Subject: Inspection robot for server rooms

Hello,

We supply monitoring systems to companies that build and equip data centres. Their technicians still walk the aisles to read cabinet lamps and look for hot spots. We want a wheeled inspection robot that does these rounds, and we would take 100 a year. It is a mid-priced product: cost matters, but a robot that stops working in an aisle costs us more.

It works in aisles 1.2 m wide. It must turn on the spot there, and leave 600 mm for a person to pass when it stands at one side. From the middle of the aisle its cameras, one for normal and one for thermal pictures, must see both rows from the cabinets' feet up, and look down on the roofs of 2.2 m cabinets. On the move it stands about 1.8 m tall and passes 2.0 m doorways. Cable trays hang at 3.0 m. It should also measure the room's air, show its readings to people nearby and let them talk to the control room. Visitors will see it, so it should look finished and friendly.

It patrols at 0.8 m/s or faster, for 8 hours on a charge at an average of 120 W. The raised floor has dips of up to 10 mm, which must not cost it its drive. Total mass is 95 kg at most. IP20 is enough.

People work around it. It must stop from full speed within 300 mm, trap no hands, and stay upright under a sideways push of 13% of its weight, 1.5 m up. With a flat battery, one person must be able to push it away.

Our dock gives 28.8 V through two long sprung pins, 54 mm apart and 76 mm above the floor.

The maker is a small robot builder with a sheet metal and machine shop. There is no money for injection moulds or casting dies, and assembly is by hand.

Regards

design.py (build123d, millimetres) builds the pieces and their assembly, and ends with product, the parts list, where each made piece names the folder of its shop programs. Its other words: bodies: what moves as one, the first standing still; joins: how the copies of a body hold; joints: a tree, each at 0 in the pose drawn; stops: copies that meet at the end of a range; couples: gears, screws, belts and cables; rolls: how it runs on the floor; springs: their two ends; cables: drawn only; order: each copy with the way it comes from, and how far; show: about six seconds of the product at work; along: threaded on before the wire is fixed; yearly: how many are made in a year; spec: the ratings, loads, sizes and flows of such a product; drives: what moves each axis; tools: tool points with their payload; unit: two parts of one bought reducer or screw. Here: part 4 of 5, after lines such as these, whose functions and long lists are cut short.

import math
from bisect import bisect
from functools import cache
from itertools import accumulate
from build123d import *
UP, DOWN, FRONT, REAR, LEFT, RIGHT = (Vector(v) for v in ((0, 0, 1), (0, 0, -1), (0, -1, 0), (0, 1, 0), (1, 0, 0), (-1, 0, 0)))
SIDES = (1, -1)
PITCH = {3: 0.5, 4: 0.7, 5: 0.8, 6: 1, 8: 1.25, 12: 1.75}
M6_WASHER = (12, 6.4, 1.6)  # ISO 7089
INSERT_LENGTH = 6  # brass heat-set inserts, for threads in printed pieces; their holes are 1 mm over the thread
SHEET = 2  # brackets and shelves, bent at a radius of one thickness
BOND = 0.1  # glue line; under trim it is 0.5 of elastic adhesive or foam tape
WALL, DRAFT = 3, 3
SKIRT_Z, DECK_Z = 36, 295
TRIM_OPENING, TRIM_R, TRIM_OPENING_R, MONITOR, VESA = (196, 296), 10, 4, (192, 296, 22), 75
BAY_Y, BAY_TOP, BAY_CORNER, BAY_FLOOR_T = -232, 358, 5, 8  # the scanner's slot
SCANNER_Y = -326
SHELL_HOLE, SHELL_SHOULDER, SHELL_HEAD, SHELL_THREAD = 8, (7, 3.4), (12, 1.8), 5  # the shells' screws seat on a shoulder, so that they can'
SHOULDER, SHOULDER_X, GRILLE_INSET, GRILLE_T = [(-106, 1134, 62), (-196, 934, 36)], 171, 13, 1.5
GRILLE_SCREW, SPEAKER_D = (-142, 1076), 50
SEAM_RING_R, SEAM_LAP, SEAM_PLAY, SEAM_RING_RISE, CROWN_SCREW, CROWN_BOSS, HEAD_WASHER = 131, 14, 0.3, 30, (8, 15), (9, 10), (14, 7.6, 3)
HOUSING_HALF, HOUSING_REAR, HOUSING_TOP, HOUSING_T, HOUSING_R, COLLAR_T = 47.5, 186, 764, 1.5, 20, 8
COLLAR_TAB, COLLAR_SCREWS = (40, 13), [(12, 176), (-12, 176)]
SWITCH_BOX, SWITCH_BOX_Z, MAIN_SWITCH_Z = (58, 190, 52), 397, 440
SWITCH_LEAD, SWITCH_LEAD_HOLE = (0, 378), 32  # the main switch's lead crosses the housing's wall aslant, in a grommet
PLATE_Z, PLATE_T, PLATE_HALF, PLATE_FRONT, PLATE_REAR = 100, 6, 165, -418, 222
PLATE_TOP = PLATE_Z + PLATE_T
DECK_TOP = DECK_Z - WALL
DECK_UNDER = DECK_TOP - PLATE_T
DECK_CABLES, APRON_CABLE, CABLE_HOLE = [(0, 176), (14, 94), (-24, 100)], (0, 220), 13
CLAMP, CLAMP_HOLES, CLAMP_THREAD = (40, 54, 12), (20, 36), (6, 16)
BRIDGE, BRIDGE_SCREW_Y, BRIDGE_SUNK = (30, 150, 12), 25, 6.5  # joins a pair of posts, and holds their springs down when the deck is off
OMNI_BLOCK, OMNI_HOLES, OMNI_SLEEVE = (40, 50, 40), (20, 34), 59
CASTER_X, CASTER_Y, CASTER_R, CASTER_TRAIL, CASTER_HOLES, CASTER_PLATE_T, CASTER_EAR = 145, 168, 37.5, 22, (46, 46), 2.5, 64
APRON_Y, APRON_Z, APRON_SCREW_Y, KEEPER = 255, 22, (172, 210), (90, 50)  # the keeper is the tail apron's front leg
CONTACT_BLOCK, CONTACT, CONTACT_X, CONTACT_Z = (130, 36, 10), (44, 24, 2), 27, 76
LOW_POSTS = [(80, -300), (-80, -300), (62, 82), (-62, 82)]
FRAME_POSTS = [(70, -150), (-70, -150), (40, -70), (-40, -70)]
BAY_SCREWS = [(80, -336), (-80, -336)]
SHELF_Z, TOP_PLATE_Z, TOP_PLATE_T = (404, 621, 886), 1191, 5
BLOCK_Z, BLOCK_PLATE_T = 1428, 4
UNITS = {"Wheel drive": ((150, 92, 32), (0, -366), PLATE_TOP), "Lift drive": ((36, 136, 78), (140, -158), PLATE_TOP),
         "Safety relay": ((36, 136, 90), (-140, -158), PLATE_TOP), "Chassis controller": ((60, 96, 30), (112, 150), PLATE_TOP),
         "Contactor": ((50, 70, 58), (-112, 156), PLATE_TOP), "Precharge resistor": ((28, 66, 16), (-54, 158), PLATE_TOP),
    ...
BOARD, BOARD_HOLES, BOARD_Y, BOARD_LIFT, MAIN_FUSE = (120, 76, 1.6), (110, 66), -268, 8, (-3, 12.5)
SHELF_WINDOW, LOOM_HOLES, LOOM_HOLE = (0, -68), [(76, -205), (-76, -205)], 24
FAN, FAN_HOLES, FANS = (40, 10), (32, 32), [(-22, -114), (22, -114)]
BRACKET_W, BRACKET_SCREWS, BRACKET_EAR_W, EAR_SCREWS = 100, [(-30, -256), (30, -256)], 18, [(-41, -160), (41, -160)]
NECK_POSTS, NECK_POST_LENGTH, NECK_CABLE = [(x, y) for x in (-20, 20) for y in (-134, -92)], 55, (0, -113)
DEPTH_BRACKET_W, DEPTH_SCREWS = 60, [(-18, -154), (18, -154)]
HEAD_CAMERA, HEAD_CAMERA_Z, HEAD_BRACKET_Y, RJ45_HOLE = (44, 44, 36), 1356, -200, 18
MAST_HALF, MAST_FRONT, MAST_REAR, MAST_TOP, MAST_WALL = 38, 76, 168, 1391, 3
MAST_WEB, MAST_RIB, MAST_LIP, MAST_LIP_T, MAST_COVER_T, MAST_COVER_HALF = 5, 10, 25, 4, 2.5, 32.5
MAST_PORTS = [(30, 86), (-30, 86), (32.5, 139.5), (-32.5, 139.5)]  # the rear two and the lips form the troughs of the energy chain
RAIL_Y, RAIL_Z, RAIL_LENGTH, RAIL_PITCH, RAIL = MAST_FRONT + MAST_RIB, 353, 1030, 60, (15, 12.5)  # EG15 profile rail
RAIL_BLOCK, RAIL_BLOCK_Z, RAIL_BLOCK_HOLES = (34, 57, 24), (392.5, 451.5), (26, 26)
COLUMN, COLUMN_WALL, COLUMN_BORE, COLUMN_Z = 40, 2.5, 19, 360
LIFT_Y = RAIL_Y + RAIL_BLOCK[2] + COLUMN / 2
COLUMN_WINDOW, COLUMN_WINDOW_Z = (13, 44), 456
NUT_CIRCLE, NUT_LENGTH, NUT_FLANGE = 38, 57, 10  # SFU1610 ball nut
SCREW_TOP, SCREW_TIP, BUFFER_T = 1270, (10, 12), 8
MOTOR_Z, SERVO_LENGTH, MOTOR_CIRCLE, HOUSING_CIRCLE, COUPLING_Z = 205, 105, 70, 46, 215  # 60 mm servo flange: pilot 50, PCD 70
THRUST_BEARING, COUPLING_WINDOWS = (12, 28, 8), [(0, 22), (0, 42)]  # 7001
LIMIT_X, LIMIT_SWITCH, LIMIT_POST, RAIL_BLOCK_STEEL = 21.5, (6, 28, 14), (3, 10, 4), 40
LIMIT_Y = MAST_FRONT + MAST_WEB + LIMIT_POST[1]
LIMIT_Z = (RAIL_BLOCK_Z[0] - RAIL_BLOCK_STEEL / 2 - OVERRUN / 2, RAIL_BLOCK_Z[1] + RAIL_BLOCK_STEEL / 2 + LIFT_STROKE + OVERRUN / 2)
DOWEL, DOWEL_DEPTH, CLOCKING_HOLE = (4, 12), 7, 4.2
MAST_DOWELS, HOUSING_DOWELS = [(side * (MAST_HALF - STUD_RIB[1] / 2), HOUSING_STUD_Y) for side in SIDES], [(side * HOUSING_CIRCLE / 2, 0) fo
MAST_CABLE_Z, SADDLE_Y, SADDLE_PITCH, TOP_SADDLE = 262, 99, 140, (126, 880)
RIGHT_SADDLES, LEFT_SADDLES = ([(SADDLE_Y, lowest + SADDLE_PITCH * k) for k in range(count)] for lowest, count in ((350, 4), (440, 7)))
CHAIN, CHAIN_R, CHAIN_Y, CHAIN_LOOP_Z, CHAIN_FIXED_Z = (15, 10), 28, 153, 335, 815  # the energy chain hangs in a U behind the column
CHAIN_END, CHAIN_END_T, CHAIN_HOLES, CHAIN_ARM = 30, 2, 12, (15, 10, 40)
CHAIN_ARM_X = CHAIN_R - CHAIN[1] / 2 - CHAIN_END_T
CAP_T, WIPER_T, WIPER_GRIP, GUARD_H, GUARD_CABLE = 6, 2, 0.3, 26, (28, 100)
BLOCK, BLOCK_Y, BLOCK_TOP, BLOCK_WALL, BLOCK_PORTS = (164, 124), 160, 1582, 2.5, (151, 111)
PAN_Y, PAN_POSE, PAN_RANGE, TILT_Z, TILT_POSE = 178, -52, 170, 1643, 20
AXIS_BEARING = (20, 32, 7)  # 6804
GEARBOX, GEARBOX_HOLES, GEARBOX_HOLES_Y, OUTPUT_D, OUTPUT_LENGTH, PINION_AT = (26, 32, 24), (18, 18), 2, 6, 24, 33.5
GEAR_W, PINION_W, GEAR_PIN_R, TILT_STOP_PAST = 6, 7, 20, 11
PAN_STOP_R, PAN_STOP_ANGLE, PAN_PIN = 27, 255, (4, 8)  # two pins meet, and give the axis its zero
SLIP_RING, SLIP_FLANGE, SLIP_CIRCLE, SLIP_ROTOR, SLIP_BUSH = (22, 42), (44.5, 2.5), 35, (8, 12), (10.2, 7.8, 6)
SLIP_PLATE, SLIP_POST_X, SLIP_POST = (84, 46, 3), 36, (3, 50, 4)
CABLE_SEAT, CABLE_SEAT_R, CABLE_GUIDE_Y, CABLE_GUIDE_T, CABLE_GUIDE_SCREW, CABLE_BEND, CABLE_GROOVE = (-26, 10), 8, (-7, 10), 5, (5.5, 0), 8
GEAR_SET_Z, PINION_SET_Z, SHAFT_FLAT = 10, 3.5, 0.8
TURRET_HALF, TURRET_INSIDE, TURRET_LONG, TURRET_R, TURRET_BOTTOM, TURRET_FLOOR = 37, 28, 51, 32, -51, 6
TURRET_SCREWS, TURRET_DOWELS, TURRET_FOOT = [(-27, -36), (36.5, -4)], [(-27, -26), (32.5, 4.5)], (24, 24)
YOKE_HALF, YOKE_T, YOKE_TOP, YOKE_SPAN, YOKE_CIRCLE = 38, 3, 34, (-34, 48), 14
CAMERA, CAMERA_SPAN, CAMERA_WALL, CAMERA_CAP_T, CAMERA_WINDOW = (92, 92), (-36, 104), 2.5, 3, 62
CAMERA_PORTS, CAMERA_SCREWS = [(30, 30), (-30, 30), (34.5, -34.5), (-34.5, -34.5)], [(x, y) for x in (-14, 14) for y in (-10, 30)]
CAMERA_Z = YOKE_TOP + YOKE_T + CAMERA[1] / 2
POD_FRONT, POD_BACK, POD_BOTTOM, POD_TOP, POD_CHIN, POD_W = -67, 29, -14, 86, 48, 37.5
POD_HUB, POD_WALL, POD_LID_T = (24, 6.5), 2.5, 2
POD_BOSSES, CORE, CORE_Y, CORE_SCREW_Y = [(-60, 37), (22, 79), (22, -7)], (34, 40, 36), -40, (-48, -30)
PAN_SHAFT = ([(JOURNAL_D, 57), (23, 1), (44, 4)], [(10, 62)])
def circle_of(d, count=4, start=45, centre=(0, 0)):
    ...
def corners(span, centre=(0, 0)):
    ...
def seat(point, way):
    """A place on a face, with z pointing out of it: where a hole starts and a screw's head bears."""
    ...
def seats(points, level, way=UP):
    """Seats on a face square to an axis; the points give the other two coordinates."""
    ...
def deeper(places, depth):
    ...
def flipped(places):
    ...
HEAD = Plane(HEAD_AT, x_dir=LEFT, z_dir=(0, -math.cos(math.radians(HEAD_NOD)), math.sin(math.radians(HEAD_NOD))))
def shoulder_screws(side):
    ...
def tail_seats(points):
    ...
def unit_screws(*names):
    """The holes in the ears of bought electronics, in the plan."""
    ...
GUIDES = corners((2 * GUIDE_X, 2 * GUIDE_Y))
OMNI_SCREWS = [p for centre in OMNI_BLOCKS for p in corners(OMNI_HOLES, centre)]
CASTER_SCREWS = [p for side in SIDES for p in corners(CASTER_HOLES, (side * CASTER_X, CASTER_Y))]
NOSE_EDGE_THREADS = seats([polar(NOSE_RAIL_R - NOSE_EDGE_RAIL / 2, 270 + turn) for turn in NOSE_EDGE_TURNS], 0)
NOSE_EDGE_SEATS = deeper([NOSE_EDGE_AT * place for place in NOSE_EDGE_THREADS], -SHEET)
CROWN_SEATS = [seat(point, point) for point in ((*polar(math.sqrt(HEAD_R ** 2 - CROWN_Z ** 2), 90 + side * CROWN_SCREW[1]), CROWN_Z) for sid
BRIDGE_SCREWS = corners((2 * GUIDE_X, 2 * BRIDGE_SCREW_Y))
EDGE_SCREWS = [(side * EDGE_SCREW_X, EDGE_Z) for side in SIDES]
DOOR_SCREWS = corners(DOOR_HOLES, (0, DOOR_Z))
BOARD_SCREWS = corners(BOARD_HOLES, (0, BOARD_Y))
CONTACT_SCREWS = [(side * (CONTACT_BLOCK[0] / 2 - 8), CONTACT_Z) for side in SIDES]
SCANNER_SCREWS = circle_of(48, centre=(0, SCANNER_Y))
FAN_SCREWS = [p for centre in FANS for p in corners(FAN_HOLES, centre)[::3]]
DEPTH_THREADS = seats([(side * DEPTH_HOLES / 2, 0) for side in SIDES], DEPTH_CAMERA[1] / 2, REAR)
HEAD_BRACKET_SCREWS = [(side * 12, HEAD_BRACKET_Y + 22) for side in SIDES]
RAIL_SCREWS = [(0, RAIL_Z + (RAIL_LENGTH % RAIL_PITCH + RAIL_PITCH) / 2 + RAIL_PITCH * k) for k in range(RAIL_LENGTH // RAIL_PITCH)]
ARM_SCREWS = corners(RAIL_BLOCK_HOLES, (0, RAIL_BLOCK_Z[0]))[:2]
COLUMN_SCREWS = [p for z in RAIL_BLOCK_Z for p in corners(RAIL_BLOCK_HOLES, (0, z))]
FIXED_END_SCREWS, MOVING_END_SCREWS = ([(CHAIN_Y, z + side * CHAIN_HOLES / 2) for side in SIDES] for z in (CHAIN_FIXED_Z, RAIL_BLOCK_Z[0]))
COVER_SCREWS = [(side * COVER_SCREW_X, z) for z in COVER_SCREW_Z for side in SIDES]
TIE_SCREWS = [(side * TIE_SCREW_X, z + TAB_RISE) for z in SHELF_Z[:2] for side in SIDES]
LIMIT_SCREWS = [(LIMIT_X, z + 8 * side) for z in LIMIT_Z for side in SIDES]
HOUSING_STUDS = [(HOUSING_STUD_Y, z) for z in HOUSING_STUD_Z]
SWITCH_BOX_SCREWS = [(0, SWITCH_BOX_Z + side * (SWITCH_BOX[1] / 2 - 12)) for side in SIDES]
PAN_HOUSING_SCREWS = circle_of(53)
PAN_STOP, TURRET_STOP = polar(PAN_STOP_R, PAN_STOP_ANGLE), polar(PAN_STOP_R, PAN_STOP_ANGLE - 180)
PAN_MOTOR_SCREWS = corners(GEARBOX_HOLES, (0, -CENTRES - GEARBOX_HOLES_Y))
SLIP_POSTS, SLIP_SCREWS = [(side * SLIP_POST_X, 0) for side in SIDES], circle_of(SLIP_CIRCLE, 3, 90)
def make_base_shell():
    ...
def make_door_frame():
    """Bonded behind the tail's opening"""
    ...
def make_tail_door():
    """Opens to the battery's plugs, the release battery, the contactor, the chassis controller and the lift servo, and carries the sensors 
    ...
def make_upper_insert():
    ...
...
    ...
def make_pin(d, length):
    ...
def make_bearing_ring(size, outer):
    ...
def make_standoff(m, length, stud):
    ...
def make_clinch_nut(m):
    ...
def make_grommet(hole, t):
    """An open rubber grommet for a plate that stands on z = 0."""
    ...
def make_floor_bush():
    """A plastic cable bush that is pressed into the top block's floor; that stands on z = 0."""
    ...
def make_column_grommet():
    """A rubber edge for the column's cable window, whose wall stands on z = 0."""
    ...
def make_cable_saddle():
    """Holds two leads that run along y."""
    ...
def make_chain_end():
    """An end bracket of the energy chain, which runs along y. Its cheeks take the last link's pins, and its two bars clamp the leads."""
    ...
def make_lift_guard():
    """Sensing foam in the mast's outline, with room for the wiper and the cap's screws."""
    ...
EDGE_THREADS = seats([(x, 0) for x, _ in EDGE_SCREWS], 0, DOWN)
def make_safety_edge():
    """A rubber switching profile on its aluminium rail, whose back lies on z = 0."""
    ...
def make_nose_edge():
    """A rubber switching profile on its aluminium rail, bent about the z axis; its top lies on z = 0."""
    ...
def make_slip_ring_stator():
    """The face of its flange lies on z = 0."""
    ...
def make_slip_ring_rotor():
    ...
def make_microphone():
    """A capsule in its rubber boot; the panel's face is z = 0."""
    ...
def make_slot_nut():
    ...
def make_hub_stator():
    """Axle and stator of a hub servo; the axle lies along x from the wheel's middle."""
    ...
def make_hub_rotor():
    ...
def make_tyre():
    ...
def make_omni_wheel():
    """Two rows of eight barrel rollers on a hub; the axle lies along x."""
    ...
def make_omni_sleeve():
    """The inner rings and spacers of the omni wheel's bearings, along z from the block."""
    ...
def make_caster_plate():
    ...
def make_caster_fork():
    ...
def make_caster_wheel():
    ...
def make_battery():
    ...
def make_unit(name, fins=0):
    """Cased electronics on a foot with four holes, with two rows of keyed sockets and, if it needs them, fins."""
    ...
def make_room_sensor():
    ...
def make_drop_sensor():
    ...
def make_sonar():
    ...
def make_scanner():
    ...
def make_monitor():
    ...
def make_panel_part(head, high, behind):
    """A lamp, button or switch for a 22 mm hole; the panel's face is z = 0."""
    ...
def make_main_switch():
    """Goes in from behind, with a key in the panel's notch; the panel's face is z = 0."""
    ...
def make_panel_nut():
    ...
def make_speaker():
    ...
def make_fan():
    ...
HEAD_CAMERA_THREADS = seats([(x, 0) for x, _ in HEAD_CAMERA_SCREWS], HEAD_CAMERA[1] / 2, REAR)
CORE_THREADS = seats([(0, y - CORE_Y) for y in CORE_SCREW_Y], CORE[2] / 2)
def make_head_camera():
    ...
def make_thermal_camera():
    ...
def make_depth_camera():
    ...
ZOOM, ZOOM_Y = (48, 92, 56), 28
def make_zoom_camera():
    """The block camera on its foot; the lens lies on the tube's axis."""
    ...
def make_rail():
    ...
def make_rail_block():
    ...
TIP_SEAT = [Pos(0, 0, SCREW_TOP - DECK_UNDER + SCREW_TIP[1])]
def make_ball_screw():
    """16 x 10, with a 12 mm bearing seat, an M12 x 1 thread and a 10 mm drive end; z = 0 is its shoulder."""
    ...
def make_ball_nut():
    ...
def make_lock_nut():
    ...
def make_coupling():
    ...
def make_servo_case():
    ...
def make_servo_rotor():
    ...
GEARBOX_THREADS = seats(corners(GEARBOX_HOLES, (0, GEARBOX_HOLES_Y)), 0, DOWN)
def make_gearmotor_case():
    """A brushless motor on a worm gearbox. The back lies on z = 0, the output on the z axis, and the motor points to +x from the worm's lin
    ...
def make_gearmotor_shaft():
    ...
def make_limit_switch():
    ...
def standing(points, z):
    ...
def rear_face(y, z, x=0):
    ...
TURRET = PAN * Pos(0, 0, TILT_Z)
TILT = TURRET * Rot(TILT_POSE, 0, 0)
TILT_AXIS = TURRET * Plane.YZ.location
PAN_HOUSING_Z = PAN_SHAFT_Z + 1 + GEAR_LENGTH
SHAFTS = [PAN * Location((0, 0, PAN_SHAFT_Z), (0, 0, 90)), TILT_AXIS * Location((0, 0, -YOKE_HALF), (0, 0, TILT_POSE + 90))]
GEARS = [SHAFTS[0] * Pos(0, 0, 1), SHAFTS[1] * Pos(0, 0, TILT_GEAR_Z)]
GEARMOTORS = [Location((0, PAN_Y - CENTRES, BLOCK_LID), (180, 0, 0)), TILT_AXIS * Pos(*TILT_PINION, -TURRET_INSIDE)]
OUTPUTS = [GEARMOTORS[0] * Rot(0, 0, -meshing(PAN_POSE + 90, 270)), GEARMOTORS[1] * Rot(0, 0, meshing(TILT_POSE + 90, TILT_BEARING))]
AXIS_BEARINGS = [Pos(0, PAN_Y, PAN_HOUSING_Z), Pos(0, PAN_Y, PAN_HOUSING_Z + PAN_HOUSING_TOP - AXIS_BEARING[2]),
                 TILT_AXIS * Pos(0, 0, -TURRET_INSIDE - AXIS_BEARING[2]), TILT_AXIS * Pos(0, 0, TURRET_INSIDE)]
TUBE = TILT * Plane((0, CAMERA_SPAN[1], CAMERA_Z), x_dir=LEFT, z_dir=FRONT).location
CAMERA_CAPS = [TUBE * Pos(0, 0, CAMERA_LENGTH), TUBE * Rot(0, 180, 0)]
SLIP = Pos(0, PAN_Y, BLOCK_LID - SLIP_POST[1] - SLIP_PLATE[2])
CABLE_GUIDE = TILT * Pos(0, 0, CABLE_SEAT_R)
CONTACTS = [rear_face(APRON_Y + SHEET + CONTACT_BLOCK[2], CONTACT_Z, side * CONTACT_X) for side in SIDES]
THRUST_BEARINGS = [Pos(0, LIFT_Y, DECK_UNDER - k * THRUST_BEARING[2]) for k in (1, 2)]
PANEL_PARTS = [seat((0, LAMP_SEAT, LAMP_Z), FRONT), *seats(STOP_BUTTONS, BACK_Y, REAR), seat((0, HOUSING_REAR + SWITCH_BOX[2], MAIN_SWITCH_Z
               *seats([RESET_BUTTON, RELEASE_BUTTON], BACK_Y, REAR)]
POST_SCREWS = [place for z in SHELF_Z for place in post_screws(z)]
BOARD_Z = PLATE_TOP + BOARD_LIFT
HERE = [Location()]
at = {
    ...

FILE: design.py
    "Scanner floor": [Pos(0, 0, DECK_Z + BOND)], "Scanner hood": [Pos(0, 0, BOND)], "Laser scanner": [Pos(0, SCANNER_Y, DECK_Z + BOND + BAY_FLOOR_T)],
    "Left shoulder": HERE, "Right shoulder": HERE, "Speaker grille": [Plane.YZ.offset(x).location for x in (SHOULDER_X - GRILLE_T, -SHOULDER_X)],
    "Speaker": [seat((side * SPEAKER_X, *SHOULDER[0][:2]), LEFT * side) for side in SIDES],
    "Status lamp": PANEL_PARTS[:1], "Stop button": PANEL_PARTS[1:3], "Main switch": PANEL_PARTS[3:4], "Reset button": PANEL_PARTS[4:5], "Brake release button": PANEL_PARTS[5:],
    "Panel nut": deeper(PANEL_PARTS[:1], 8) + deeper(PANEL_PARTS[1:3], WALL) + deeper(PANEL_PARTS[3:4], -5) + deeper(PANEL_PARTS[4:], WALL),
    "Mast housing": HERE, "Mast sleeve": HERE, "Mast collar": [Pos(0, 0, HOUSING_TOP)], "Switch box": [seat((0, HOUSING_REAR, SWITCH_BOX_Z), REAR)],
    "Housing standoff": [place for side in SIDES for place in seats(HOUSING_STUDS, side * MAST_HALF, LEFT * side)], "Housing grommet": seats([SWITCH_LEAD], HOUSING_REAR - HOUSING_T, REAR),
    # lift
    "Mast": [Pos(0, 0, DECK_TOP)], "Mast cover": [rear_face(MAST_REAR - MAST_COVER_T, DECK_TOP + 0.5)], "Mast cap": [Pos(0, 0, MAST_TOP)], "Wiper": [Pos(0, LIFT_Y, MAST_TOP + CAP_T)],
    "Profile rail": [Pos(0, RAIL_Y, RAIL_Z)], "Rail block": [Pos(0, RAIL_Y, z) for z in RAIL_BLOCK_Z], "Lift column": [Pos(0, LIFT_Y, COLUMN_Z)], "Ball nut": [Pos(0, LIFT_Y, COLUMN_Z)],
    "Ball screw": [Pos(0, LIFT_Y, DECK_UNDER)], "Screw guide": [Pos(0, LIFT_Y, SCREW_TOP)], "Tip washer": [Pos(0, LIFT_Y, SCREW_TOP + SCREW_TIP[1])],
    "Thrust bearing inner": THRUST_BEARINGS, "Thrust bearing outer": THRUST_BEARINGS,
    "Lock nut": THRUST_BEARINGS[1:], "Coupling": [Pos(0, LIFT_Y, COUPLING_Z)], "Lift housing": [Pos(0, LIFT_Y, MOTOR_Z)],
    "Lift servo case": [Pos(0, LIFT_Y, MOTOR_Z)], "Lift servo rotor": [Pos(0, LIFT_Y, MOTOR_Z)], "Lower buffer": [Pos(0, LIFT_Y, DECK_TOP)],
    "Upper buffer": [Pos(0, RAIL_Y + 12, MAST_TOP - BUFFER_T)], "Limit switch": [rear_face(LIMIT_Y, z, LIMIT_X) for z in LIMIT_Z],
    "Limit switch standoff": seats(LIMIT_SCREWS, MAST_FRONT + MAST_WEB, REAR), "Column grommet": [rear_face(LIFT_Y + COLUMN / 2 - COLUMN_WALL, COLUMN_WINDOW_Z)],
    "Cable saddle": seats(RIGHT_SADDLES, MAST_WALL - MAST_HALF, LEFT) + [seat((MAST_WALL - MAST_HALF, *TOP_SADDLE), LEFT) * Rot(0, 0, 90)] + seats(LEFT_SADDLES, MAST_HALF - MAST_WALL, RIGHT),
    "Chain arm": HERE, "Chain end": [seat((x, CHAIN_Y, z), LEFT) for x, z in ((MAST_WALL - MAST_HALF, CHAIN_FIXED_Z), (CHAIN_ARM_X, RAIL_BLOCK_Z[0]))],
    "Chain nut": seats(FIXED_END_SCREWS, MAST_WALL - MAST_HALF + CHAIN_END_T, LEFT), "Lift guard": [Pos(0, 0, MAST_TOP + CAP_T)],
    "Lift dowel": standing(MAST_DOWELS, DECK_UNDER) + standing([(x, y + LIFT_Y) for x, y in HOUSING_DOWELS], DECK_TOP - DOWEL[1]),
    # top block, pan and tilt
    "Block floor": [Pos(0, 0, BLOCK_Z)], "Floor bush": standing([FLOOR_CABLE], BLOCK_Z), "Block sleeve": [Pos(0, BLOCK_Y, BLOCK_FLOOR)], "Block lid": [Pos(0, PAN_Y, BLOCK_LID)],
    "Sleeve insert": [Pos(0, BLOCK_Y, BLOCK_FLOOR) * place for place in SLEEVE_INSERTS], "Tube insert": [TUBE * place for place in TUBE_INSERTS],
    "Slip ring plate": [SLIP], "Slip ring stator": [SLIP], "Slip ring rotor": [SLIP], "Slip ring bush": deeper([SLIP], SLIP_BUSH[2] - SLIP_ROTOR[1]),
    "Slip ring standoff": [Pos(0, PAN_Y) * place for place in seats(SLIP_POSTS, BLOCK_LID, DOWN)], "Cable grip": deeper([TURRET], -TURRET_BOTTOM), "Cable guide": [CABLE_GUIDE],
    "Pan housing": [Pos(0, PAN_Y, PAN_HOUSING_Z)], "Pan shaft": SHAFTS[:1], "Tilt shaft": SHAFTS[1:], "Axis gear": GEARS,
    "Axis bearing inner": AXIS_BEARINGS, "Axis bearing outer": AXIS_BEARINGS, "Gearmotor case": GEARMOTORS, "Gearmotor shaft": OUTPUTS,
    "Pinion": deeper(OUTPUTS, -PINION_AT), "Gear pin": [GEARS[1] * Pos(-GEAR_PIN_R, 0, 0)],
    "Pan stop pin": [Pos(0, PAN_Y) * Pos(*PAN_STOP, PAN_HOUSING_Z + PAN_HOUSING_TOP - PAN_PIN[1] / 2), TURRET * Pos(*TURRET_STOP, TURRET_BOTTOM - PAN_PIN[1] / 2)],
    "Tilt stop pin": [TILT_AXIS * Pos(*p, TURRET_HALF - 16) for p in TILT_STOPS],
    "Turret dowel": [TILT_AXIS * Pos(*p, -6) for p in TURRET_DOWELS], "Turret left": [TURRET], "Turret right": [TURRET], "Yoke": [TILT],
    "Camera tube": [TUBE], "Camera front": CAMERA_CAPS[:1], "Camera back": CAMERA_CAPS[1:], "Camera window": deeper(CAMERA_CAPS[:1], PANE_T),
    "Zoom camera": [TILT * Pos(0, ZOOM_Y, CAMERA_Z)], "Thermal pod": [TILT], "Thermal camera": [TILT * Pos(CORE_X, CORE_Y, CORE_Z)],
    "Pod lid": [TILT * Plane.YZ.offset(POD_X - POD_W - POD_LID_T).location],
}

# Screws: the standard part, and its seats. Those in metal, set screws too, go in with medium thread lock; where one touches ABS, PC or acrylic, it has a dry nylon patch instead.
SCREWS = {
    "Post screw": ("ISO4762 M6x20", seats(GUIDES, PLATE_Z, DOWN) + seats(FRAME_POSTS, DECK_UNDER, DOWN) + seats(FRAME_POSTS, TOP_PLATE_TOP)
                   + seats(GUIDES, DECK_UNDER - BRIDGE_SUNK)),
    "Deck screw": ("ISO10642 M6x20", seats(BRIDGE_SCREWS + LOW_POSTS, DECK_TOP)),
    "Post foot screw": ("ISO10642 M6x20", seats(LOW_POSTS, PLATE_Z, DOWN)),
    "Clamp screw": ("ISO4762 M6x25", [place * hole for place in at["Axle clamp"] for hole in seats(corners(CLAMP_HOLES), 0, DOWN)]),
    "Omni block screw": ("ISO4762 M6x16", seats(OMNI_SCREWS, PLATE_TOP)),
    "Omni axle screw, thread lock": ("ISO4762 M12x80", deeper(at["Omni bearing sleeve"], -OMNI_SLEEVE)),
    "Chassis screw": ("ISO7380 M6x8", seats(CASTER_SCREWS, PLATE_Z - CASTER_PLATE_T, DOWN) + deeper(at["Chassis washer"], -M6_WASHER[2])),
    "Nose edge screw": ("ISO7380 M4x8", NOSE_EDGE_SEATS),
    "Unit screw, thread lock": ("ISO4762 M4x6", [place for name in UNITS for place in seats(unit_screws(name), UNITS[name][2] + SHEET)] + seats(DEPTH_SCREWS, TOP_PLATE_TOP + SHEET)
                   + seats(HEAD_BRACKET_SCREWS, HEAD_PLATE_Z + 2 * SHEET) + seats(EAR_SCREWS, TOP_PLATE_Z - SHEET, DOWN)),
    "Board screw": ("ISO4762 M3x6", seats(BOARD_SCREWS, BOARD_Z + BOARD[2])),
    "Contact block screw": ("ISO4762 M4x12", seats(CONTACT_SCREWS, APRON_Y + SHEET + CONTACT_BLOCK[2] - HEAD_SUNK, REAR)),
    "Contact screw": ("ISO10642 M3x10", [place * hole for place in CONTACTS for hole in seats(CONTACT_HOLES, CONTACT[2])]),
    "Shelf screw": ("ISO7380 M6x10", POST_SCREWS),
    "Tie screw": ("ISO7380 M5x8", seats(TIE_SCREWS, MAST_FRONT - SHEET, FRONT) + seats(BRACKET_SCREWS, SHELF_Z[2], DOWN) + seats(EDGE_SCREWS, APRON_Y, FRONT)),
    "Fan screw": ("ISO4762 M3x14", seats(FAN_SCREWS, SHELF_Z[2] + SHEET + FAN[1])),
    "Monitor screw": ("ISO7380 M4x8", VESA_SEATS),
    "Camera screw": ("ISO4762 M3x8", seats(HEAD_CAMERA_SCREWS, HEAD_BRACKET_Y + SHEET, REAR) + DEPTH_SEATS),
    "Neck screw": ("ISO7380 M5x10", seats(NECK_POSTS, HEAD_PLATE_Z + SHEET)),
    "Crown screw": ("ISO7380 M3x8", [HEAD.location * place for place in CROWN_SEATS]),
    "Housing screw": ("ISO7380 M4x8", deeper(at["Housing standoff"], MAST_HALF - HOUSING_HALF)),
    "Door screw": ("ISO7380 M4x10", deeper(tail_seats(DOOR_SCREWS), -0.03)),
    "Scanner screw": ("ISO10642 M3x12", seats(SCANNER_SCREWS, DECK_Z + BOND, DOWN)),
    "Scanner floor screw": ("ISO10642 M4x16", seats(BAY_SCREWS, DECK_Z + BOND + BAY_FLOOR_T)),
    "Tapping screw": ("TAPPING 2.9x9.5", [seat((side * SHOULDER_X, *GRILLE_SCREW), LEFT * side) for side in SIDES] + seats(SWITCH_BOX_SCREWS, HOUSING_REAR - HOUSING_T, FRONT)
                      + flipped(deeper(shoulder_screws(1) + shoulder_screws(-1), WALL + 0.03))),
    "Collar screw": ("TAPPING 2.9x13", seats(COLLAR_SCREWS, HOUSING_TOP + COLLAR_T)),
    "Mast screw": ("ISO4762 M5x16", seats(MAST_PORTS, DECK_UNDER, DOWN) + seats(circle_of(HOUSING_CIRCLE, centre=(0, LIFT_Y)), DECK_TOP)
                   + seats(circle_of(MOTOR_CIRCLE, centre=(0, LIFT_Y)), MOTOR_Z - 8, DOWN)),
    "Cap screw": ("ISO7380 M5x16", seats(MAST_PORTS, MAST_TOP + CAP_T)),
    "Rail screw": ("ISO4762 M4x12", seats(RAIL_SCREWS, RAIL_Y + RAIL[1] - 5.3, REAR)),
    "Limit switch screw": ("ISO4762 M3x18", seats(LIMIT_SCREWS, LIMIT_Y + LIMIT_SWITCH[2], REAR)),
    "Mast cover screw": ("ISO10642 M3x6", seats(COVER_SCREWS, MAST_REAR, REAR)),
    "Column screw": ("ISO4762 M4x45", seats([p for p in COLUMN_SCREWS if p not in ARM_SCREWS], LIFT_Y + COLUMN / 2, REAR)),
    "Chain arm screw": ("ISO4762 M4x55", ARM_BOLTS),
    "Fixed end screw": ("ISO10642 M3x8", seats(FIXED_END_SCREWS, -MAST_HALF, RIGHT)),
    "Moving end screw": ("ISO7380 M3x8", seats(MOVING_END_SCREWS, CHAIN_ARM_X + CHAIN_END_T, LEFT)),
    "Ball nut screw": ("ISO4762 M5x20", seats(circle_of(NUT_CIRCLE, centre=(0, LIFT_Y)), COLUMN_Z - NUT_FLANGE, DOWN)),
    "Tip screw": ("ISO4762 M6x10", deeper(at["Tip washer"], -M6_WASHER[2])),
    "Block floor screw": ("ISO4762 M5x16", seats(circle_of(NUT_CIRCLE, centre=(0, LIFT_Y)), BLOCK_FLOOR)),
    "Block screw": ("ISO10642 M4x12", seats(corners(BLOCK_PORTS, (0, BLOCK_Y)), BLOCK_Z, DOWN) + seats(corners(BLOCK_PORTS, (0, BLOCK_Y)), BLOCK_TOP)),
    "Pan housing screw": ("ISO10642 M3x8", [Pos(0, PAN_Y) * place for place in seats(PAN_HOUSING_SCREWS, PAN_HOUSING_Z + PAN_HOUSING_TOP)]),
    "Pan motor screw": ("ISO10642 M3x10", [Pos(0, PAN_Y) * place for place in seats(PAN_MOTOR_SCREWS, BLOCK_TOP)]),
    "Slip ring screw": ("ISO4762 M3x6", [SLIP * place for place in seats(SLIP_SCREWS, -SLIP_FLANGE[1], DOWN)]),
    "Slip ring plate screw": ("ISO4762 M3x8", [SLIP * place for place in seats(SLIP_POSTS, 0, DOWN)]),
    "Cable guide screw": ("ISO7380 M3x10", [CABLE_GUIDE * place for place in seats([CABLE_GUIDE_SCREW], CABLE_GUIDE_T)]),
    "Tilt motor screw": ("ISO10642 M3x14", [TURRET * place for place in seats(TILT_MOTOR_SCREWS, -TURRET_HALF, RIGHT)]),
    "Turret screw": ("ISO4762 M3x40", [TURRET * place for place in seats(TURRET_SCREWS, TURRET_HALF - HEAD_SUNK, LEFT)]),
    "Turret foot screw": ("ISO10642 M3x10", [TURRET * place for place in seats(corners(TURRET_FOOT), TURRET_BOTTOM - PAN_SHAFT[0][2][1], DOWN)]),
    "Gear set screw": ("ISO4026 M4x5", [place * seat((FLAT_X + 5, 0, GEAR_SET_Z), LEFT) for place in GEARS]),
    "Pinion set screw": ("ISO4026 M3x4", [place * seat((OUTPUT_D / 2 - 0.5 + 4, 0, PINION_SET_Z), LEFT) for place in at["Pinion"]]),
    "Yoke screw": ("ISO7380 M3x8", [TILT * place for place in seats(circle_of(YOKE_CIRCLE), YOKE_HALF + YOKE_T, LEFT)]),
    "Pod screw": ("ISO7380 M3x16", [TILT * place for place in seats(circle_of(YOKE_CIRCLE), POD_X - POD_WALL, RIGHT)]),
    "Camera housing screw": ("ISO10642 M3x10", [TILT * place for place in seats(CAMERA_SCREWS, YOKE_TOP, DOWN)] + [cap * place for cap in CAMERA_CAPS for place in seats(CAMERA_PORTS, CAMERA_CAP_T)]),
    "Thermal camera screw": ("ISO10642 M3x8", [TILT * place for place in seats(CORE_SCREWS, POD_TOP)]),
    "Pod lid screw": ("TAPPING 2.9x9.5", [TILT * place for place in seats(POD_BOSSES, POD_X - POD_W - POD_LID_T, RIGHT)]),
}
at.update({name: places for name, (_, places) in SCREWS.items()})


def copies(name, piece=None):
    piece = piece or make_screw(SCREWS[name][0])
    return [place * piece for place in at[name]]


if __name__ == "__main__":
    assembly = Compound(children=[
        *copies("Chassis plate", make_chassis_plate()),  # Chassis plate
        *copies("Deck plate", make_deck_plate()),  # Deck plate
        *copies("Chassis post", make_chassis_post()),  # Chassis post
        *copies("Guide post", make_guide_post()),  # Guide post
        *copies("Lower stop", make_lower_stop()),  # Lower stop
        *copies("Upper stop", make_upper_stop()),  # Upper stop
        *copies("Wheel spring", make_wheel_spring()),  # Wheel spring
        *copies("Ball bushing", make_ball_bushing()),  # Ball bushing
        *copies("Post bridge", make_post_bridge()),  # Post bridge
        *copies("Wheel carrier", make_wheel_carrier()),  # Wheel carrier
        *copies("Axle clamp", make_axle_clamp()),  # Axle clamp
        *copies("Hub motor stator", make_hub_stator()),  # Hub motor stator
        *copies("Hub motor rotor", make_hub_rotor()),  # Hub motor rotor
        *copies("Tyre", make_tyre()),  # Tyre
        *copies("Omni block", make_omni_block()),  # Omni block
        *copies("Omni wheel", make_omni_wheel()),  # Omni wheel
        *copies("Omni bearing sleeve", make_omni_sleeve()),  # Omni bearing sleeve
        *copies("Caster plate", make_caster_plate()),  # Caster plate
        *copies("Caster fork", make_caster_fork()),  # Caster fork
        *copies("Caster wheel", make_caster_wheel()),  # Caster wheel
        *copies("Battery tray", make_battery_tray()),  # Battery tray
        *copies("Battery", make_battery()),  # Battery
        *copies("Nose apron", make_nose_apron()),  # Nose apron
        *copies("Nose safety edge", make_nose_edge()),  # Nose safety edge

        *copies("Tail apron", make_tail_apron()),  # Tail apron
        *copies("Contact block", make_contact_block()),  # Contact block
        *copies("Charging contact", make_charging_contact()),  # Charging contact
        *copies("Drop sensor", make_drop_sensor()),  # Drop sensor
        *copies("Safety edge", make_safety_edge()),  # Safety edge
        *copies("Dock receiver", make_sonar()),  # Dock receiver
        *copies("Door frame", make_door_frame()),  # Door frame
        *copies("Tail door", make_tail_door()),  # Tail door
        *copies("Board standoff", make_standoff(3, BOARD_LIFT, 6)),  # Board standoff
        *copies("Power board", make_power_board()),  # Power board
        *copies("Wheel drive", make_unit("Wheel drive", 5)),  # Wheel drive
        *copies("Lift drive", make_unit("Lift drive")),  # Lift drive
        *copies("Safety relay", make_unit("Safety relay")),  # Safety relay
        *copies("Chassis controller", make_unit("Chassis controller")),  # Chassis controller
        *copies("Contactor", make_unit("Contactor")),  # Contactor
        *copies("Precharge resistor", make_unit("Precharge resistor")),  # Precharge resistor
        *copies("Release battery", make_unit("Release battery")),  # Release battery
        *copies("Computer", make_unit("Computer", 10)),  # Computer
        *copies("Router", make_unit("Router")),  # Router
        *copies("Voice board", make_unit("Voice board")),  # Voice board
        *copies("Pan-tilt driver", make_unit("Pan-tilt driver")),  # Pan-tilt driver
        *copies("Head switch", make_unit("Head switch", 3)),  # Head switch
        *copies("Room sensor", make_room_sensor()),  # Room sensor
        *copies("Frame post", make_frame_post()),  # Frame post
        *copies("Slot nut", make_slot_nut()),  # Slot nut
        *copies("Lower shelf", make_lower_shelf()),  # Lower shelf
        *copies("Middle shelf", make_middle_shelf()),  # Middle shelf
        *copies("Upper shelf", make_upper_shelf()),  # Upper shelf
        *copies("Top plate", make_top_plate()),  # Top plate
        *copies("Fan", make_fan()),  # Fan
        *copies("Screen bracket", make_screen_bracket()),  # Screen bracket
        *copies("Touch monitor", make_monitor()),  # Touch monitor
        *copies("Depth camera", make_depth_camera()),  # Depth camera
        *copies("Depth bracket", make_depth_bracket()),  # Depth bracket
        *copies("Neck standoff", make_standoff(5, NECK_POST_LENGTH, 6)),  # Neck standoff
        *copies("Neck", make_neck()),  # Neck
        *copies("Head plate", make_head_plate()),  # Head plate
        *copies("Head bracket", make_head_bracket()),  # Head bracket
        *copies("Head camera", make_head_camera()),  # Head camera
        *copies("Visor", make_visor()),  # Visor
        *copies("Head shell", make_head_shell()),  # Head shell
        *copies("Seam ring", make_seam_ring()),  # Seam ring
        *copies("Head washer", tube(*HEAD_WASHER)),  # Head washer
        *copies("Base shell", make_base_shell()),  # Base shell
        *copies("Upper insert", make_upper_insert()),  # Upper insert
        *copies("Lower insert", make_lower_insert()),  # Lower insert
        *copies("Ultrasonic sensor", make_sonar()),  # Ultrasonic sensor
        *copies("Large trim ring", make_large_ring()),  # Large trim ring
        *copies("Small trim ring", make_small_ring()),  # Small trim ring
        *copies("Front shell", make_front_shell()),  # Front shell
        *copies("Rear shell", make_rear_shell()),  # Rear shell
        *copies("Pedestal", make_pedestal()),  # Pedestal
        *copies("Throat", make_throat()),  # Throat
        *copies("Microphone", make_microphone()),  # Microphone
        *copies("Screen frame", make_screen_frame()),  # Screen frame
        *copies("Screen trim", make_screen_trim()),  # Screen trim
        *copies("Scanner floor", make_scanner_floor()),  # Scanner floor
        *copies("Scanner hood", make_scanner_hood()),  # Scanner hood
        *copies("Laser scanner", make_scanner()),  # Laser scanner
        *copies("Left shoulder", make_left_shoulder()),  # Left shoulder
        *copies("Right shoulder", make_right_shoulder()),  # Right shoulder
        *copies("Speaker grille", make_grille()),  # Speaker grille
        *copies("Speaker", make_speaker()),  # Speaker
        *copies("Status lamp", make_panel_part(48, 9, 26)),  # Status lamp
        *copies("Stop button", make_panel_part(40, 26, 36)),  # Stop button
        *copies("Main switch", make_main_switch()),  # Main switch
        *copies("Reset button", make_panel_part(24, 14, 26)),  # Reset button
        *copies("Brake release button", make_panel_part(24, 14, 26)),  # Brake release button
        *copies("Panel nut", make_panel_nut()),  # Panel nut
        *copies("Mast housing", make_mast_housing()),  # Mast housing
        *copies("Mast sleeve", make_mast_sleeve()),  # Mast sleeve
        *copies("Mast collar", make_mast_collar()),  # Mast collar
        *copies("Switch box", make_switch_box()),  # Switch box
        *copies("Housing standoff", make_standoff(4, 8, 6)),  # Housing standoff
        *copies("Mast", make_mast()),  # Mast
        *copies("Mast cover", make_mast_cover()),  # Mast cover
        *copies("Mast cap", make_mast_cap()),  # Mast cap
        *copies("Wiper", make_wiper()),  # Wiper
        *copies("Lift guard", make_lift_guard()),  # Lift guard
        *copies("Chain arm", make_chain_arm()),  # Chain arm
        *copies("Chain end", make_chain_end()),  # Chain end
        *copies("Lift dowel", make_pin(*DOWEL)),  # Lift dowel
        *copies("Profile rail", make_rail()),  # Profile rail
        *copies("Rail block", make_rail_block()),  # Rail block
        *copies("Lift column", make_lift_column()),  # Lift column
        *copies("Ball nut", make_ball_nut()),  # Ball nut
        *copies("Ball screw", make_ball_screw()),  # Ball screw
        *copies("Screw guide", make_screw_guide()),  # Screw guide
        *copies("Thrust bearing inner", make_bearing_ring(THRUST_BEARING, False)),  # Thrust bearing inner
        *copies("Thrust bearing outer", make_bearing_ring(THRUST_BEARING, True)),  # Thrust bearing outer
        *copies("Lock nut", make_lock_nut()),  # Lock nut
        *copies("Coupling", make_coupling()),  # Coupling
        *copies("Lift housing", make_lift_housing()),  # Lift housing
        *copies("Lift servo case", make_servo_case()),  # Lift servo case
        *copies("Lift servo rotor", make_servo_rotor()),  # Lift servo rotor
        *copies("Lower buffer", make_lower_buffer()),  # Lower buffer
        *copies("Upper buffer", make_upper_buffer()),  # Upper buffer
        *copies("Limit switch standoff", make_standoff(*LIMIT_POST)),  # Limit switch standoff
        *copies("Limit switch", make_limit_switch()),  # Limit switch
        *copies("Block floor", make_block_floor()),  # Block floor
        *copies("Block sleeve", make_block_sleeve()),  # Block sleeve
        *copies("Block lid", make_block_lid()),  # Block lid
        *copies("Pan housing", make_pan_housing()),  # Pan housing
        *copies("Pan shaft", make_pan_shaft()),  # Pan shaft
        *copies("Slip ring plate", make_slip_ring_plate()),  # Slip ring plate
        *copies("Slip ring standoff", make_standoff(*SLIP_POST)),  # Slip ring standoff
        *copies("Slip ring stator", make_slip_ring_stator()),  # Slip ring stator
        *copies("Slip ring rotor", make_slip_ring_rotor()),  # Slip ring rotor
        *copies("Slip ring bush", tube(*SLIP_BUSH)),  # Slip ring bush
        *copies("Tilt shaft", make_tilt_shaft()),  # Tilt shaft
        *copies("Cable guide", make_cable_guide()),  # Cable guide
        *copies("Cable grip", make_cable_grip()),  # Cable grip
        *copies("Axis gear", make_axis_gear()),  # Axis gear
        *copies("Axis bearing inner", make_bearing_ring(AXIS_BEARING, False)),  # Axis bearing inner
        *copies("Axis bearing outer", make_bearing_ring(AXIS_BEARING, True)),  # Axis bearing outer
        *copies("Gearmotor case", make_gearmotor_case()),  # Gearmotor case
        *copies("Gearmotor shaft", make_gearmotor_shaft()),  # Gearmotor shaft
        *copies("Pinion", make_pinion()),  # Pinion
        *copies("Gear pin", make_pin(3, 14)),  # Gear pin
        *copies("Pan stop pin", make_pin(*PAN_PIN)),  # Pan stop pin
        *copies("Tilt stop pin", make_pin(3, 16)),  # Tilt stop pin
        *copies("Turret dowel", make_pin(3, 12)),  # Turret dowel
        *copies("Turret left", make_turret_left()),  # Turret left
        *copies("Turret right", make_turret_right()),  # Turret right
        *copies("Yoke", make_yoke()),  # Yoke
        *copies("Camera tube", make_camera_tube()),  # Camera tube
        *copies("Camera front", make_camera_front()),  # Camera front
        *copies("Camera back", make_camera_back()),  # Camera back
        *copies("Camera window", make_camera_window()),  # Camera window
        *copies("Zoom camera", make_zoom_camera()),  # Zoom camera
        *copies("Thermal pod", make_thermal_pod()),  # Thermal pod
        *copies("Thermal camera", make_thermal_camera()),  # Thermal camera
        *copies("Pod lid", make_pod_lid()),  # Pod lid
        *copies("Battery pad", make_battery_pad()),  # Battery pad
        *copies("Plate grommet", make_grommet(CABLE_HOLE, PLATE_T)),  # Plate grommet
        *copies("Apron grommet", make_grommet(LOOM_HOLE, SHEET)),  # Apron grommet
        *copies("Shelf grommet", make_grommet(LOOM_HOLE, SHEET)),  # Shelf grommet
        *copies("Top grommet", make_grommet(LOOM_HOLE, TOP_PLATE_T)),  # Top grommet
        *copies("Housing grommet", make_grommet(SWITCH_LEAD_HOLE, HOUSING_T)),  # Housing grommet
        *copies("Column grommet", make_column_grommet()),  # Column grommet
        *copies("Floor bush", make_floor_bush()),  # Floor bush
        *copies("Cable saddle", make_cable_saddle()),  # Cable saddle
        *copies("Clinch nut", make_clinch_nut(4)),  # Clinch nut
        *copies("Shelf nut", make_clinch_nut(4)),  # Shelf nut
        *copies("Fan nut", make_clinch_nut(3)),  # Fan nut
        *copies("Bracket nut", make_clinch_nut(5)),  # Bracket nut
        *copies("Tip washer", tube(*M6_WASHER)),  # Tip washer
        *copies("Chassis washer", tube(*M6_WASHER)),  # Chassis washer
        *copies("Chain nut", make_chain_nut()),  # Chain nut
        *copies("Door insert", make_insert(4)),  # Door insert
        *copies("Sleeve insert", make_insert(4)),  # Sleeve insert
        *copies("Tube insert", make_insert(3)),  # Tube insert
        *copies("Crown insert", make_insert(3)),  # Crown insert
        *copies("Post screw"),  # Post screw
        *copies("Deck screw"),  # Deck screw
        *copies("Post foot screw"),  # Post foot screw
        *copies("Clamp screw"),  # Clamp screw
        *copies("Omni block screw"),  # Omni block screw
        *copies("Omni axle screw, thread lock"),  # Omni axle screw, thread lock
        *copies("Chassis screw"),  # Chassis screw
        *copies("Nose edge screw"),  # Nose edge screw
        *copies("Unit screw, thread lock"),  # Unit screw, thread lock
        *copies("Board screw"),  # Board screw
        *copies("Contact block screw"),  # Contact block screw
        *copies("Contact screw"),  # Contact screw
        *copies("Shelf screw"),  # Shelf screw
        *copies("Tie screw"),  # Tie screw
        *copies("Fan screw"),  # Fan screw
        *copies("Monitor screw"),  # Monitor screw
        *copies("Camera screw"),  # Camera screw
        *copies("Neck screw"),  # Neck screw
        *copies("Crown screw"),  # Crown screw
        *copies("Shell screw", make_shell_screw()),  # Shell screw
        *copies("Housing screw"),  # Housing screw
        *copies("Door screw"),  # Door screw
        *copies("Scanner screw"),  # Scanner screw
        *copies("Scanner floor screw"),  # Scanner floor screw
        *copies("Tapping screw"),  # Tapping screw
        *copies("Collar screw"),  # Collar screw
        *copies("Mast screw"),  # Mast screw
        *copies("Cap screw"),  # Cap screw
        *copies("Rail screw"),  # Rail screw
        *copies("Limit switch screw"),  # Limit switch screw
        *copies("Mast cover screw"),  # Mast cover screw
        *copies("Column screw"),  # Column screw
        *copies("Chain arm screw"),  # Chain arm screw
        *copies("Fixed end screw"),  # Fixed end screw
        *copies("Moving end screw"),  # Moving end screw
        *copies("Ball nut screw"),  # Ball nut screw
        *copies("Tip screw"),  # Tip screw
        *copies("Block floor screw"),  # Block floor screw
        *copies("Block screw"),  # Block screw
        *copies("Pan housing screw"),  # Pan housing screw
        *copies("Pan motor screw"),  # Pan motor screw
        *copies("Slip ring screw"),  # Slip ring screw
        *copies("Slip ring plate screw"),  # Slip ring plate screw
        *copies("Cable guide screw"),  # Cable guide screw
        *copies("Tilt motor screw"),  # Tilt motor screw
        *copies("Turret screw"),  # Turret screw
        *copies("Turret foot screw"),  # Turret foot screw
        *copies("Gear set screw"),  # Gear set screw
        *copies("Pinion set screw"),  # Pinion set screw
        *copies("Yoke screw"),  # Yoke screw
        *copies("Pod screw"),  # Pod screw
        *copies("Camera housing screw"),  # Camera housing screw
        *copies("Thermal camera screw"),  # Thermal camera screw
        *copies("Pod lid screw"),  # Pod lid screw
    ])


# ================================================================ the product
def one(name, *numbers):
    return [f"{name}-{k}" for k in numbers]


def every(*names):
    return [f"{name}-{k + 1}" for name in names for k in range(len(at[name]))]


def some(name, first, last):
    return one(name, *range(first, last + 1))


def put(names, way=UP, travel=60):
    return {"put": names, "from": [round(v, 5) for v in way], "travel": travel}


def axis_of(copy):
    name, _, number = copy.rpartition("-")
    return Plane(at[name][int(number) - 1]).z_dir


def drive(names, travel=None):
    """Steps that put screws, studs and pins in along their own axes."""
    ways = {}
    for copy in names:
        ways.setdefault(tuple(round(v, 5) for v in axis_of(copy)), []).append(copy)
    return [put(group, way, travel or float(SCREWS[group[0].rpartition("-")[0]][0].split("x")[1]) + 8) for way, group in ways.items()]


def group(name, *parts):
    return {"group": name, "steps": [step for part in parts for step in (part if isinstance(part, list) else [part])]}


def first(*names):
    return {"put": list(names)}


def made(name, material, finish, **more):
    return {name: {"folder": name.lower().replace(" ", "_"), "material": material, "finish": finish, **more}}


def bought(name, what, finish, grams=None, *threads, **more):
    return {name: {"bought": what, "finish": finish, **({"grams": grams} if grams else {}), **({"threads": [t for some_ in threads for t in some_]} if threads else {}), **more}}


def thread(places, m, depth, male=False, pitch=None):
    return [{"male": male, "d": m, "pitch": pitch or PITCH[m], "from": list(p.position), "to": list((p * Pos(0, 0, -depth)).position)} for p in places]


def standoff_threads(m, length, stud):
    return thread(HERE, m, stud, True) + thread([Pos(0, 0, length)], m, min(length - 1, 10))


def unit_screws_of(name):
    k = 4 * list(UNITS).index(name)
    return some("Unit screw, thread lock", k + 1, k + 4)


def mount(*names):
    return [step for name in names for step in [put(one(name, 1), UP, 120), *drive(unit_screws_of(name))]]


WHITE, BLACK, DARK, BLUE = "#f1f2f4 paint", "#0d0d10 paint", "#33343c paint", "#0a9be8 plastic"
ALUMINIUM, EXTRUDED, BENDING, STEEL, THIN_STEEL = "aluminium 6061-T6", "aluminium 6063-T6", "aluminium 5052-H32", "mild steel S235", "steel DC01"
HUB_MOTOR = "hub servo motor 24 V 150 W, direct drive, 11 N m rated, 22 N m peak, with 300 mm PU tyre, sealed bearings, 17-bit encoder and 15 N m brake"
LIFT_SERVO = "servo motor 24 V 200 W, 60 mm flange, 0.64 N m, with 1.3 N m power-off brake and multi-turn absolute encoder"
GEARMOTOR = "worm gearmotor 24 V 8 W, 0.45 N m rated and 0.8 N m peak, with a slipping clutch set to 0.35 N m at its output: 22 mm brushless motor, self-locking 60:1 worm gearbox and absolute encoder"
OMNI, CASTER = "omni wheel 152 mm, double row, with two ball bearings", "swivel caster 75 mm, PU tread, ball race"
BALL_SCREW, GUIDE_RAIL = "ball screw SFU1610 x 1040, ends machined", "profile rail EG15 x 1030 with two EGH15CA blocks"
THRUST = "angular contact ball bearing 7001 AC, 12 x 28 x 8"
SLIP_CAPSULE = "capsule slip ring 22 x 42, with a flange: 24 ways of 2 A, gold on gold, two of its groups for 100 Mbit Ethernet"
PANEL_THREAD = dict(m=22, pitch=1)

PIECES = {}
for entry in [
    *(made(name, "ABS", WHITE) for name in ("Base shell", "Front shell", "Rear shell", "Head shell")),
    made("Visor", "PC", "#0b0b0e plastic"),  # smoked: black from outside, and the head camera sees through it
    made("Neck", "ABS", BLACK), made("Pedestal", "PA12", BLACK), made("Throat", "PA12", BLACK),
    made("Upper insert", "PA12", DARK), made("Lower insert", "PA12", DARK), made("Scanner floor", "ABS", "#1c1c22 plastic"), made("Scanner hood", "PA12", DARK),
    made("Large trim ring", "acrylic", BLUE), made("Small trim ring", "acrylic", BLUE), made("Screen frame", "acrylic", "#202028 plastic"), made("Screen trim", BENDING, "aluminium"),
    made("Left shoulder", "PA12", DARK), made("Right shoulder", "PA12", DARK), made("Speaker grille", BENDING, "#9a9ea0 paint"),
    made("Mast housing", BENDING, WHITE), made("Mast sleeve", BENDING, WHITE), made("Mast collar", "ABS", "#1c1c22 plastic"), *(made(name, "PA12", WHITE) for name in ("Switch box", "Tail door", "Door frame", "Block sleeve", "Camera tube")),
    *(made(name, STEEL, "black paint") for name in ("Chassis plate", "Deck plate")), made("Axle clamp", STEEL, "zinc steel"), *(made(name, THIN_STEEL, "black paint") for name in ("Nose apron", "Tail apron")),
    *(made(name, BENDING, "aluminium") for name in ("Battery tray", "Slip ring plate")), *(made(name, "PA12", "white plastic") for name in ("Seam ring", "Cable guide")),
    *(made(name, THIN_STEEL, "zinc steel") for name in ("Lower shelf", "Middle shelf", "Upper shelf", "Screen bracket", "Head plate", "Head bracket", "Depth bracket")), made("Top plate", STEEL, "zinc steel"),
    made("Chassis post", EXTRUDED, "aluminium"), made("Frame post", EXTRUDED, "aluminium"), made("Guide post", "hardened shaft steel", "steel"),
    *(made(name, "rubber NBR", "black rubber") for name in ("Lower stop", "Lower buffer", "Upper buffer", "Cable grip")), made("Upper stop", "acetal (POM)", "white plastic"), made("Wheel spring", "spring steel", "blackened steel"),
    *(made(name, ALUMINIUM, "aluminium") for name in ("Wheel carrier", "Post bridge", "Omni block", "Lift housing", "Chain arm")),
    made("Contact block", "acetal (POM)", "black plastic"), made("Charging contact", "copper", "nickel"), made("Power board", "FR4", "green plastic"),
    made("Mast", EXTRUDED, WHITE), made("Lift column", EXTRUDED, "aluminium"),
    made("Mast cap", "PA6", "white plastic"), made("Screw guide", "acetal (POM)", "white plastic"), made("Wiper", "felt", "grey felt"),
    *(made(name, BENDING, WHITE) for name in ("Mast cover", "Block floor", "Block lid", "Yoke", "Camera front", "Camera back", "Pod lid")),
    *(made(name, ALUMINIUM, WHITE) for name in ("Pan housing", "Turret left", "Turret right")),
    *(made(name, "stainless steel 303", "stainless steel") for name in ("Pan shaft", "Tilt shaft", "Pinion")), made("Axis gear", "brass C360", "brass"),
    made("Camera window", "acrylic", "clear"), made("Thermal pod", "PA12", WHITE), made("Battery pad", "foam", "black rubber"),
    bought("Hub motor stator", HUB_MOTOR, "steel", 2300), bought("Hub motor rotor", HUB_MOTOR, "aluminium", 1400),
    bought("Tyre", HUB_MOTOR, "black rubber", 900, material="rubber"),
    bought("Omni wheel", OMNI, "#3a3a3e plastic", 620), bought("Omni bearing sleeve", OMNI, "steel", 110),
    bought("Caster plate", CASTER, "zinc steel", 150), bought("Caster fork", CASTER, "zinc steel", 150), bought("Caster wheel", CASTER, "grey rubber", 120),
    bought("Battery", "lithium iron phosphate battery 25.6 V 50 Ah, flat pack with a pull strap, protection board, thermistor and a charge gauge on CAN", "#27406e plastic", 10500),
    bought("Release battery", "buffer battery module 24 V 1.2 Ah, lithium iron phosphate, with its own charger, protection board, thermistor and 3 A fuse", "#27406e plastic", 400),
    bought("Wheel drive", "two-channel hub servo drive 24 V, 15 A a channel, CAN, with safe torque off, brake outputs and a 24 V brake-release input that feeds the coils while the drive is dead", "black aluminium", 420),
    bought("Lift drive", "servo drive 24 V 10 A, CAN, with safe torque off, brake output and limit inputs", "black aluminium", 280),
    bought("Safety relay", "configurable two-channel safety relay 24 V, with three safety edge inputs, a field input with muting, two force-guided 6 A contacts, contactor monitoring, timed outputs and manual reset", "yellow plastic", 200),
    bought("Contactor", "DC contactor 24 V coil, 50 A, with mirror contact", "black plastic", 190), bought("Precharge resistor", "wirewound resistor 22 ohm 25 W, in an aluminium case", "aluminium", 30),
    bought("Safety edge", "pressure-sensitive safety edge 35 x 65 x 300, 8k2, with 35 mm of overtravel, on its aluminium rail", "black rubber", 400, thread(EDGE_THREADS, 5, 8)),
    bought("Nose safety edge", "pressure-sensitive safety edge 15 x 35 x 420, 8k2, on its aluminium rail, bent to R 400", "black rubber", 190, thread(NOSE_EDGE_THREADS, 4, 8)),
    bought("Lift guard", "pressure-sensitive foam safety bumper, 8k2, cut to outline", "#f1f2f4 plastic", 35),
    bought("Ball bushing", "linear ball bushing LM16UU, 16 x 28 x 37, sealed and greased", "steel", 69),
    bought("Chain end", "end bracket with strain relief, sold with its energy chain 15 x 10, R 28, 600 long", "black plastic", 3),
    bought("Shell screw", "low-head shoulder screw M4 x 5, shoulder 7 x 3.4, with a nylon patch", "stainless steel", 3, thread(HERE, 4, SHELL_THREAD, True)),
    bought("Chassis controller", "real-time chassis controller 5 V 2 W, with inertial unit, CAN and RS485", "grey plastic", 140),
    bought("Computer", "fanless industrial computer 24 V 30 W", "black aluminium", 1400), bought("Router", "5G and Wi-Fi router 24 V 6 W, with two PoE outputs and two inner antennas", "grey plastic", 340),
    bought("Voice board", "voice module 12 V 5 W, with two microphone inputs, echo cancelling, stereo amplifier, fan outputs and a 12 V loop-through", "grey plastic", 110),
    bought("Pan-tilt driver", "two-axis brushless motor driver 24 V, 2 A an axis, Ethernet, with a separate 12 V 1 W logic supply", "black aluminium", 60),
    bought("Head switch", "five-port Ethernet switch, fed by PoE 25 W, with a 12 V output", "black aluminium", 130),
    bought("Room sensor", "room sensor 12 V, Ethernet: noise, smoke and PM2.5, with its own fan and an outside probe for temperature and humidity", "white plastic", 110),
    bought("Drop sensor", "time-of-flight drop sensor 12 mm, 5 V, RS485, 100 Hz", "black plastic", 8), bought("Dock receiver", "infrared docking receiver 16 mm, 5 V, RS485", "#17171b plastic", 10),
    bought("Ultrasonic sensor", "ultrasonic range sensor 16 mm, 5 V, RS485", "#17171b plastic", 12),
    bought("Laser scanner", "single-line laser scanner (lidar) 5 V 3 W, USB, 25 m, with two switching outputs for a guard field", "#45474f plastic", 190, thread(seats(circle_of(48), 0, DOWN), 3, 6)),
    bought("Touch monitor", "12.5 inch touch monitor 12 V 8 W, 1920 x 1080, VESA 75", "#2b2a5e plastic", 1100, thread(seats(corners((VESA, VESA)), 0, DOWN), 4, 8)),
    bought("Depth camera", "depth camera 5 V 2 W, USB", "#6c6a66 plastic", 72, thread(DEPTH_THREADS, 3, 7)),
    bought("Head camera", "wide-angle PoE camera 3 W, with recorder", "black plastic", 150, thread(HEAD_CAMERA_THREADS, 3, 7)),
    bought("Zoom camera", "1080p network zoom camera module 12 V 4 W, with video encoder and Ethernet", "black plastic", 300, thread(seats([(x, y - ZOOM_Y) for x, y in CAMERA_SCREWS], CAMERA_WALL - CAMERA[1] / 2, DOWN), 3, 7)),
    bought("Thermal camera", "network thermal camera module 384 x 288, 12 V 2 W, with video encoder and Ethernet", "#202024 plastic", 70, thread(CORE_THREADS, 3, 7)),
    bought("Fan", "fan 12 V 1 W, 40 x 10", "black plastic", 15), bought("Speaker", "loudspeaker 50 mm 4 ohm 3 W", "black plastic", 45),
    bought("Microphone", "electret microphone 3 V, in a rubber boot for a 10 mm hole", "black rubber", 1),
    bought("Slip ring stator", SLIP_CAPSULE, "black plastic", 35), bought("Slip ring rotor", SLIP_CAPSULE, "black plastic", 10),
    bought("Slip ring bush", "silicone tube 10 x 1, cut to 6", "black rubber", material="silicone"), bought("Head washer", "rubber washer 14 x 7.6 x 3, EPDM", "black rubber", material="rubber"),
    bought("Slip ring standoff", f"hexagon standoff M3 x {SLIP_POST[1]}, male and female, with a short stud", "zinc steel", 8, standoff_threads(*SLIP_POST)),
    bought("Status lamp", "LED dome lamp 24 V 1 W, green, for a 22 mm hole", "#58f596 plastic", 30, thread(HERE, depth=16, male=True, **PANEL_THREAD)),
    bought("Stop button", "emergency stop button 40 mm, two NC contacts, for a 22 mm hole", "red plastic", 45, thread(HERE, depth=14, male=True, **PANEL_THREAD)),
    bought("Main switch", "rotary cam main switch 32 V DC 40 A, 48 x 48, for a keyed 22 mm hole", "black plastic", 130, thread([Pos(0, 0, 7)], depth=7, male=True, **PANEL_THREAD)),
    bought("Reset button", "push button, one NO contact, for a 22 mm hole", "blue plastic", 25, thread(HERE, depth=14, male=True, **PANEL_THREAD)),
    bought("Brake release button", "push button, hold to run, one NO contact, for a 22 mm hole", "yellow plastic", 25, thread(HERE, depth=14, male=True, **PANEL_THREAD)),
    bought("Panel nut", "panel nut M22 x 1", "black plastic", 3, thread(HERE, depth=5, **PANEL_THREAD)), bought("Slot nut", "slot nut M6 for 8 mm slots", "zinc steel", 7, thread(HERE, 6, 4.8)),
    bought("Board standoff", "hexagon standoff M3 x 8, male and female", "brass", 1.5, standoff_threads(3, BOARD_LIFT, 6)),
    bought("Neck standoff", f"hexagon standoff M5 x {NECK_POST_LENGTH}, male and female", "zinc steel", 24, standoff_threads(5, NECK_POST_LENGTH, 6)),
    bought("Housing standoff", "hexagon standoff M4 x 8, male and female", "zinc steel", 2.5, standoff_threads(4, 8, 6)),
    bought("Profile rail", GUIDE_RAIL, "steel", 1310), bought("Rail block", GUIDE_RAIL, "steel", 150, thread(seats(corners(RAIL_BLOCK_HOLES), RAIL_BLOCK[2], REAR), 4, 6)),
    bought("Ball screw", BALL_SCREW, "steel", 1450, thread([Pos(0, 0, -16)], 12, 13, True, 1), thread(TIP_SEAT, 6, 12)), bought("Ball nut", BALL_SCREW, "steel", 230),
    bought("Thrust bearing inner", THRUST, "steel", 7), bought("Thrust bearing outer", THRUST, "steel", 15), bought("Lock nut", "bearing lock nut M12 x 1", "blackened steel", 12, thread(HERE, 12, 10, pitch=1)),
    bought("Axis bearing inner", "sealed ball bearing 6804-2RS, 20 x 32 x 7", "steel", 7), bought("Axis bearing outer", "sealed ball bearing 6804-2RS, 20 x 32 x 7", "steel", 11),
    bought("Coupling", "clamp coupling 30 x 40, bores 14 and 10, with its clamp screws", "aluminium", 55),
    bought("Lift servo case", LIFT_SERVO, "black aluminium", 1100), bought("Lift servo rotor", LIFT_SERVO, "steel", 300), bought("Limit switch", "inductive limit switch 24 V, side sensing, range 3 mm", "orange plastic", 6),
    bought("Limit switch standoff", f"hexagon standoff M3 x {LIMIT_POST[1]}, male and female, with a short stud", "brass", 1.5, standoff_threads(*LIMIT_POST)),
    bought("Gearmotor case", GEARMOTOR, "aluminium", 150, thread(GEARBOX_THREADS, 3, 7)), bought("Gearmotor shaft", GEARMOTOR, "steel", 15),
    *(bought(f"{name} grommet", f"open grommet for a {hole} mm hole in a {t} mm wall", "black rubber", material="rubber")
      for name, hole, t in (("Plate", CABLE_HOLE, PLATE_T), ("Apron", LOOM_HOLE, SHEET), ("Shelf", LOOM_HOLE, SHEET), ("Top", LOOM_HOLE, TOP_PLATE_T), ("Housing", SWITCH_LEAD_HOLE, HOUSING_T))),
    bought("Floor bush", f"push-in cable bush for a {CABLE_HOLE} mm hole", "black plastic", 0.4),
    bought("Column grommet", "rubber edge trim for a 2.5 mm wall, cut to length", "black rubber", material="rubber"), bought("Cable saddle", "adhesive cable saddle for flat leads, 9 x 5", "white plastic", 1),
    {"Clinch nut": {"bought": "CLINCH M4"}, "Shelf nut": {"bought": "CLINCH M4"}, "Fan nut": {"bought": "CLINCH M3"}, "Bracket nut": {"bought": "CLINCH M5"}, "Tip washer": {"bought": "ISO7089 M6"},
     "Chassis washer": {"bought": "ISO7089 M6"}},
    {"Chain nut": {"bought": "ISO4032 M3"}}, *({f"{name} insert": {"bought": f"INSERT M{m}x{INSERT_LENGTH}"}} for name, m in (("Door", 4), ("Sleeve", 4), ("Tube", 3), ("Crown", 3))),
    *({name: {"bought": "ISO2338 " + size}} for name, size in (("Gear pin", "3x14"), ("Pan stop pin", "4x8"), ("Tilt stop pin", "3x16"), ("Turret dowel", "3x12"), ("Lift dowel", "4x12"))),
    *({name: {"bought": standard}} for name, (standard, _) in SCREWS.items()),
]:
    PIECES.update(entry)

NAMES = ("left", "right")
TILT_WAY, CAMERA_UP, CAMERA_WAY = Plane(TILT_AXIS).z_dir, Plane(TILT).z_dir, Plane(TUBE).z_dir
UNIT_SCREWS, SHELVES = 4 * len(UNITS), every("Lower shelf", "Middle shelf", "Upper shelf")

BODIES = {"frame": ["Chassis plate-1"]}
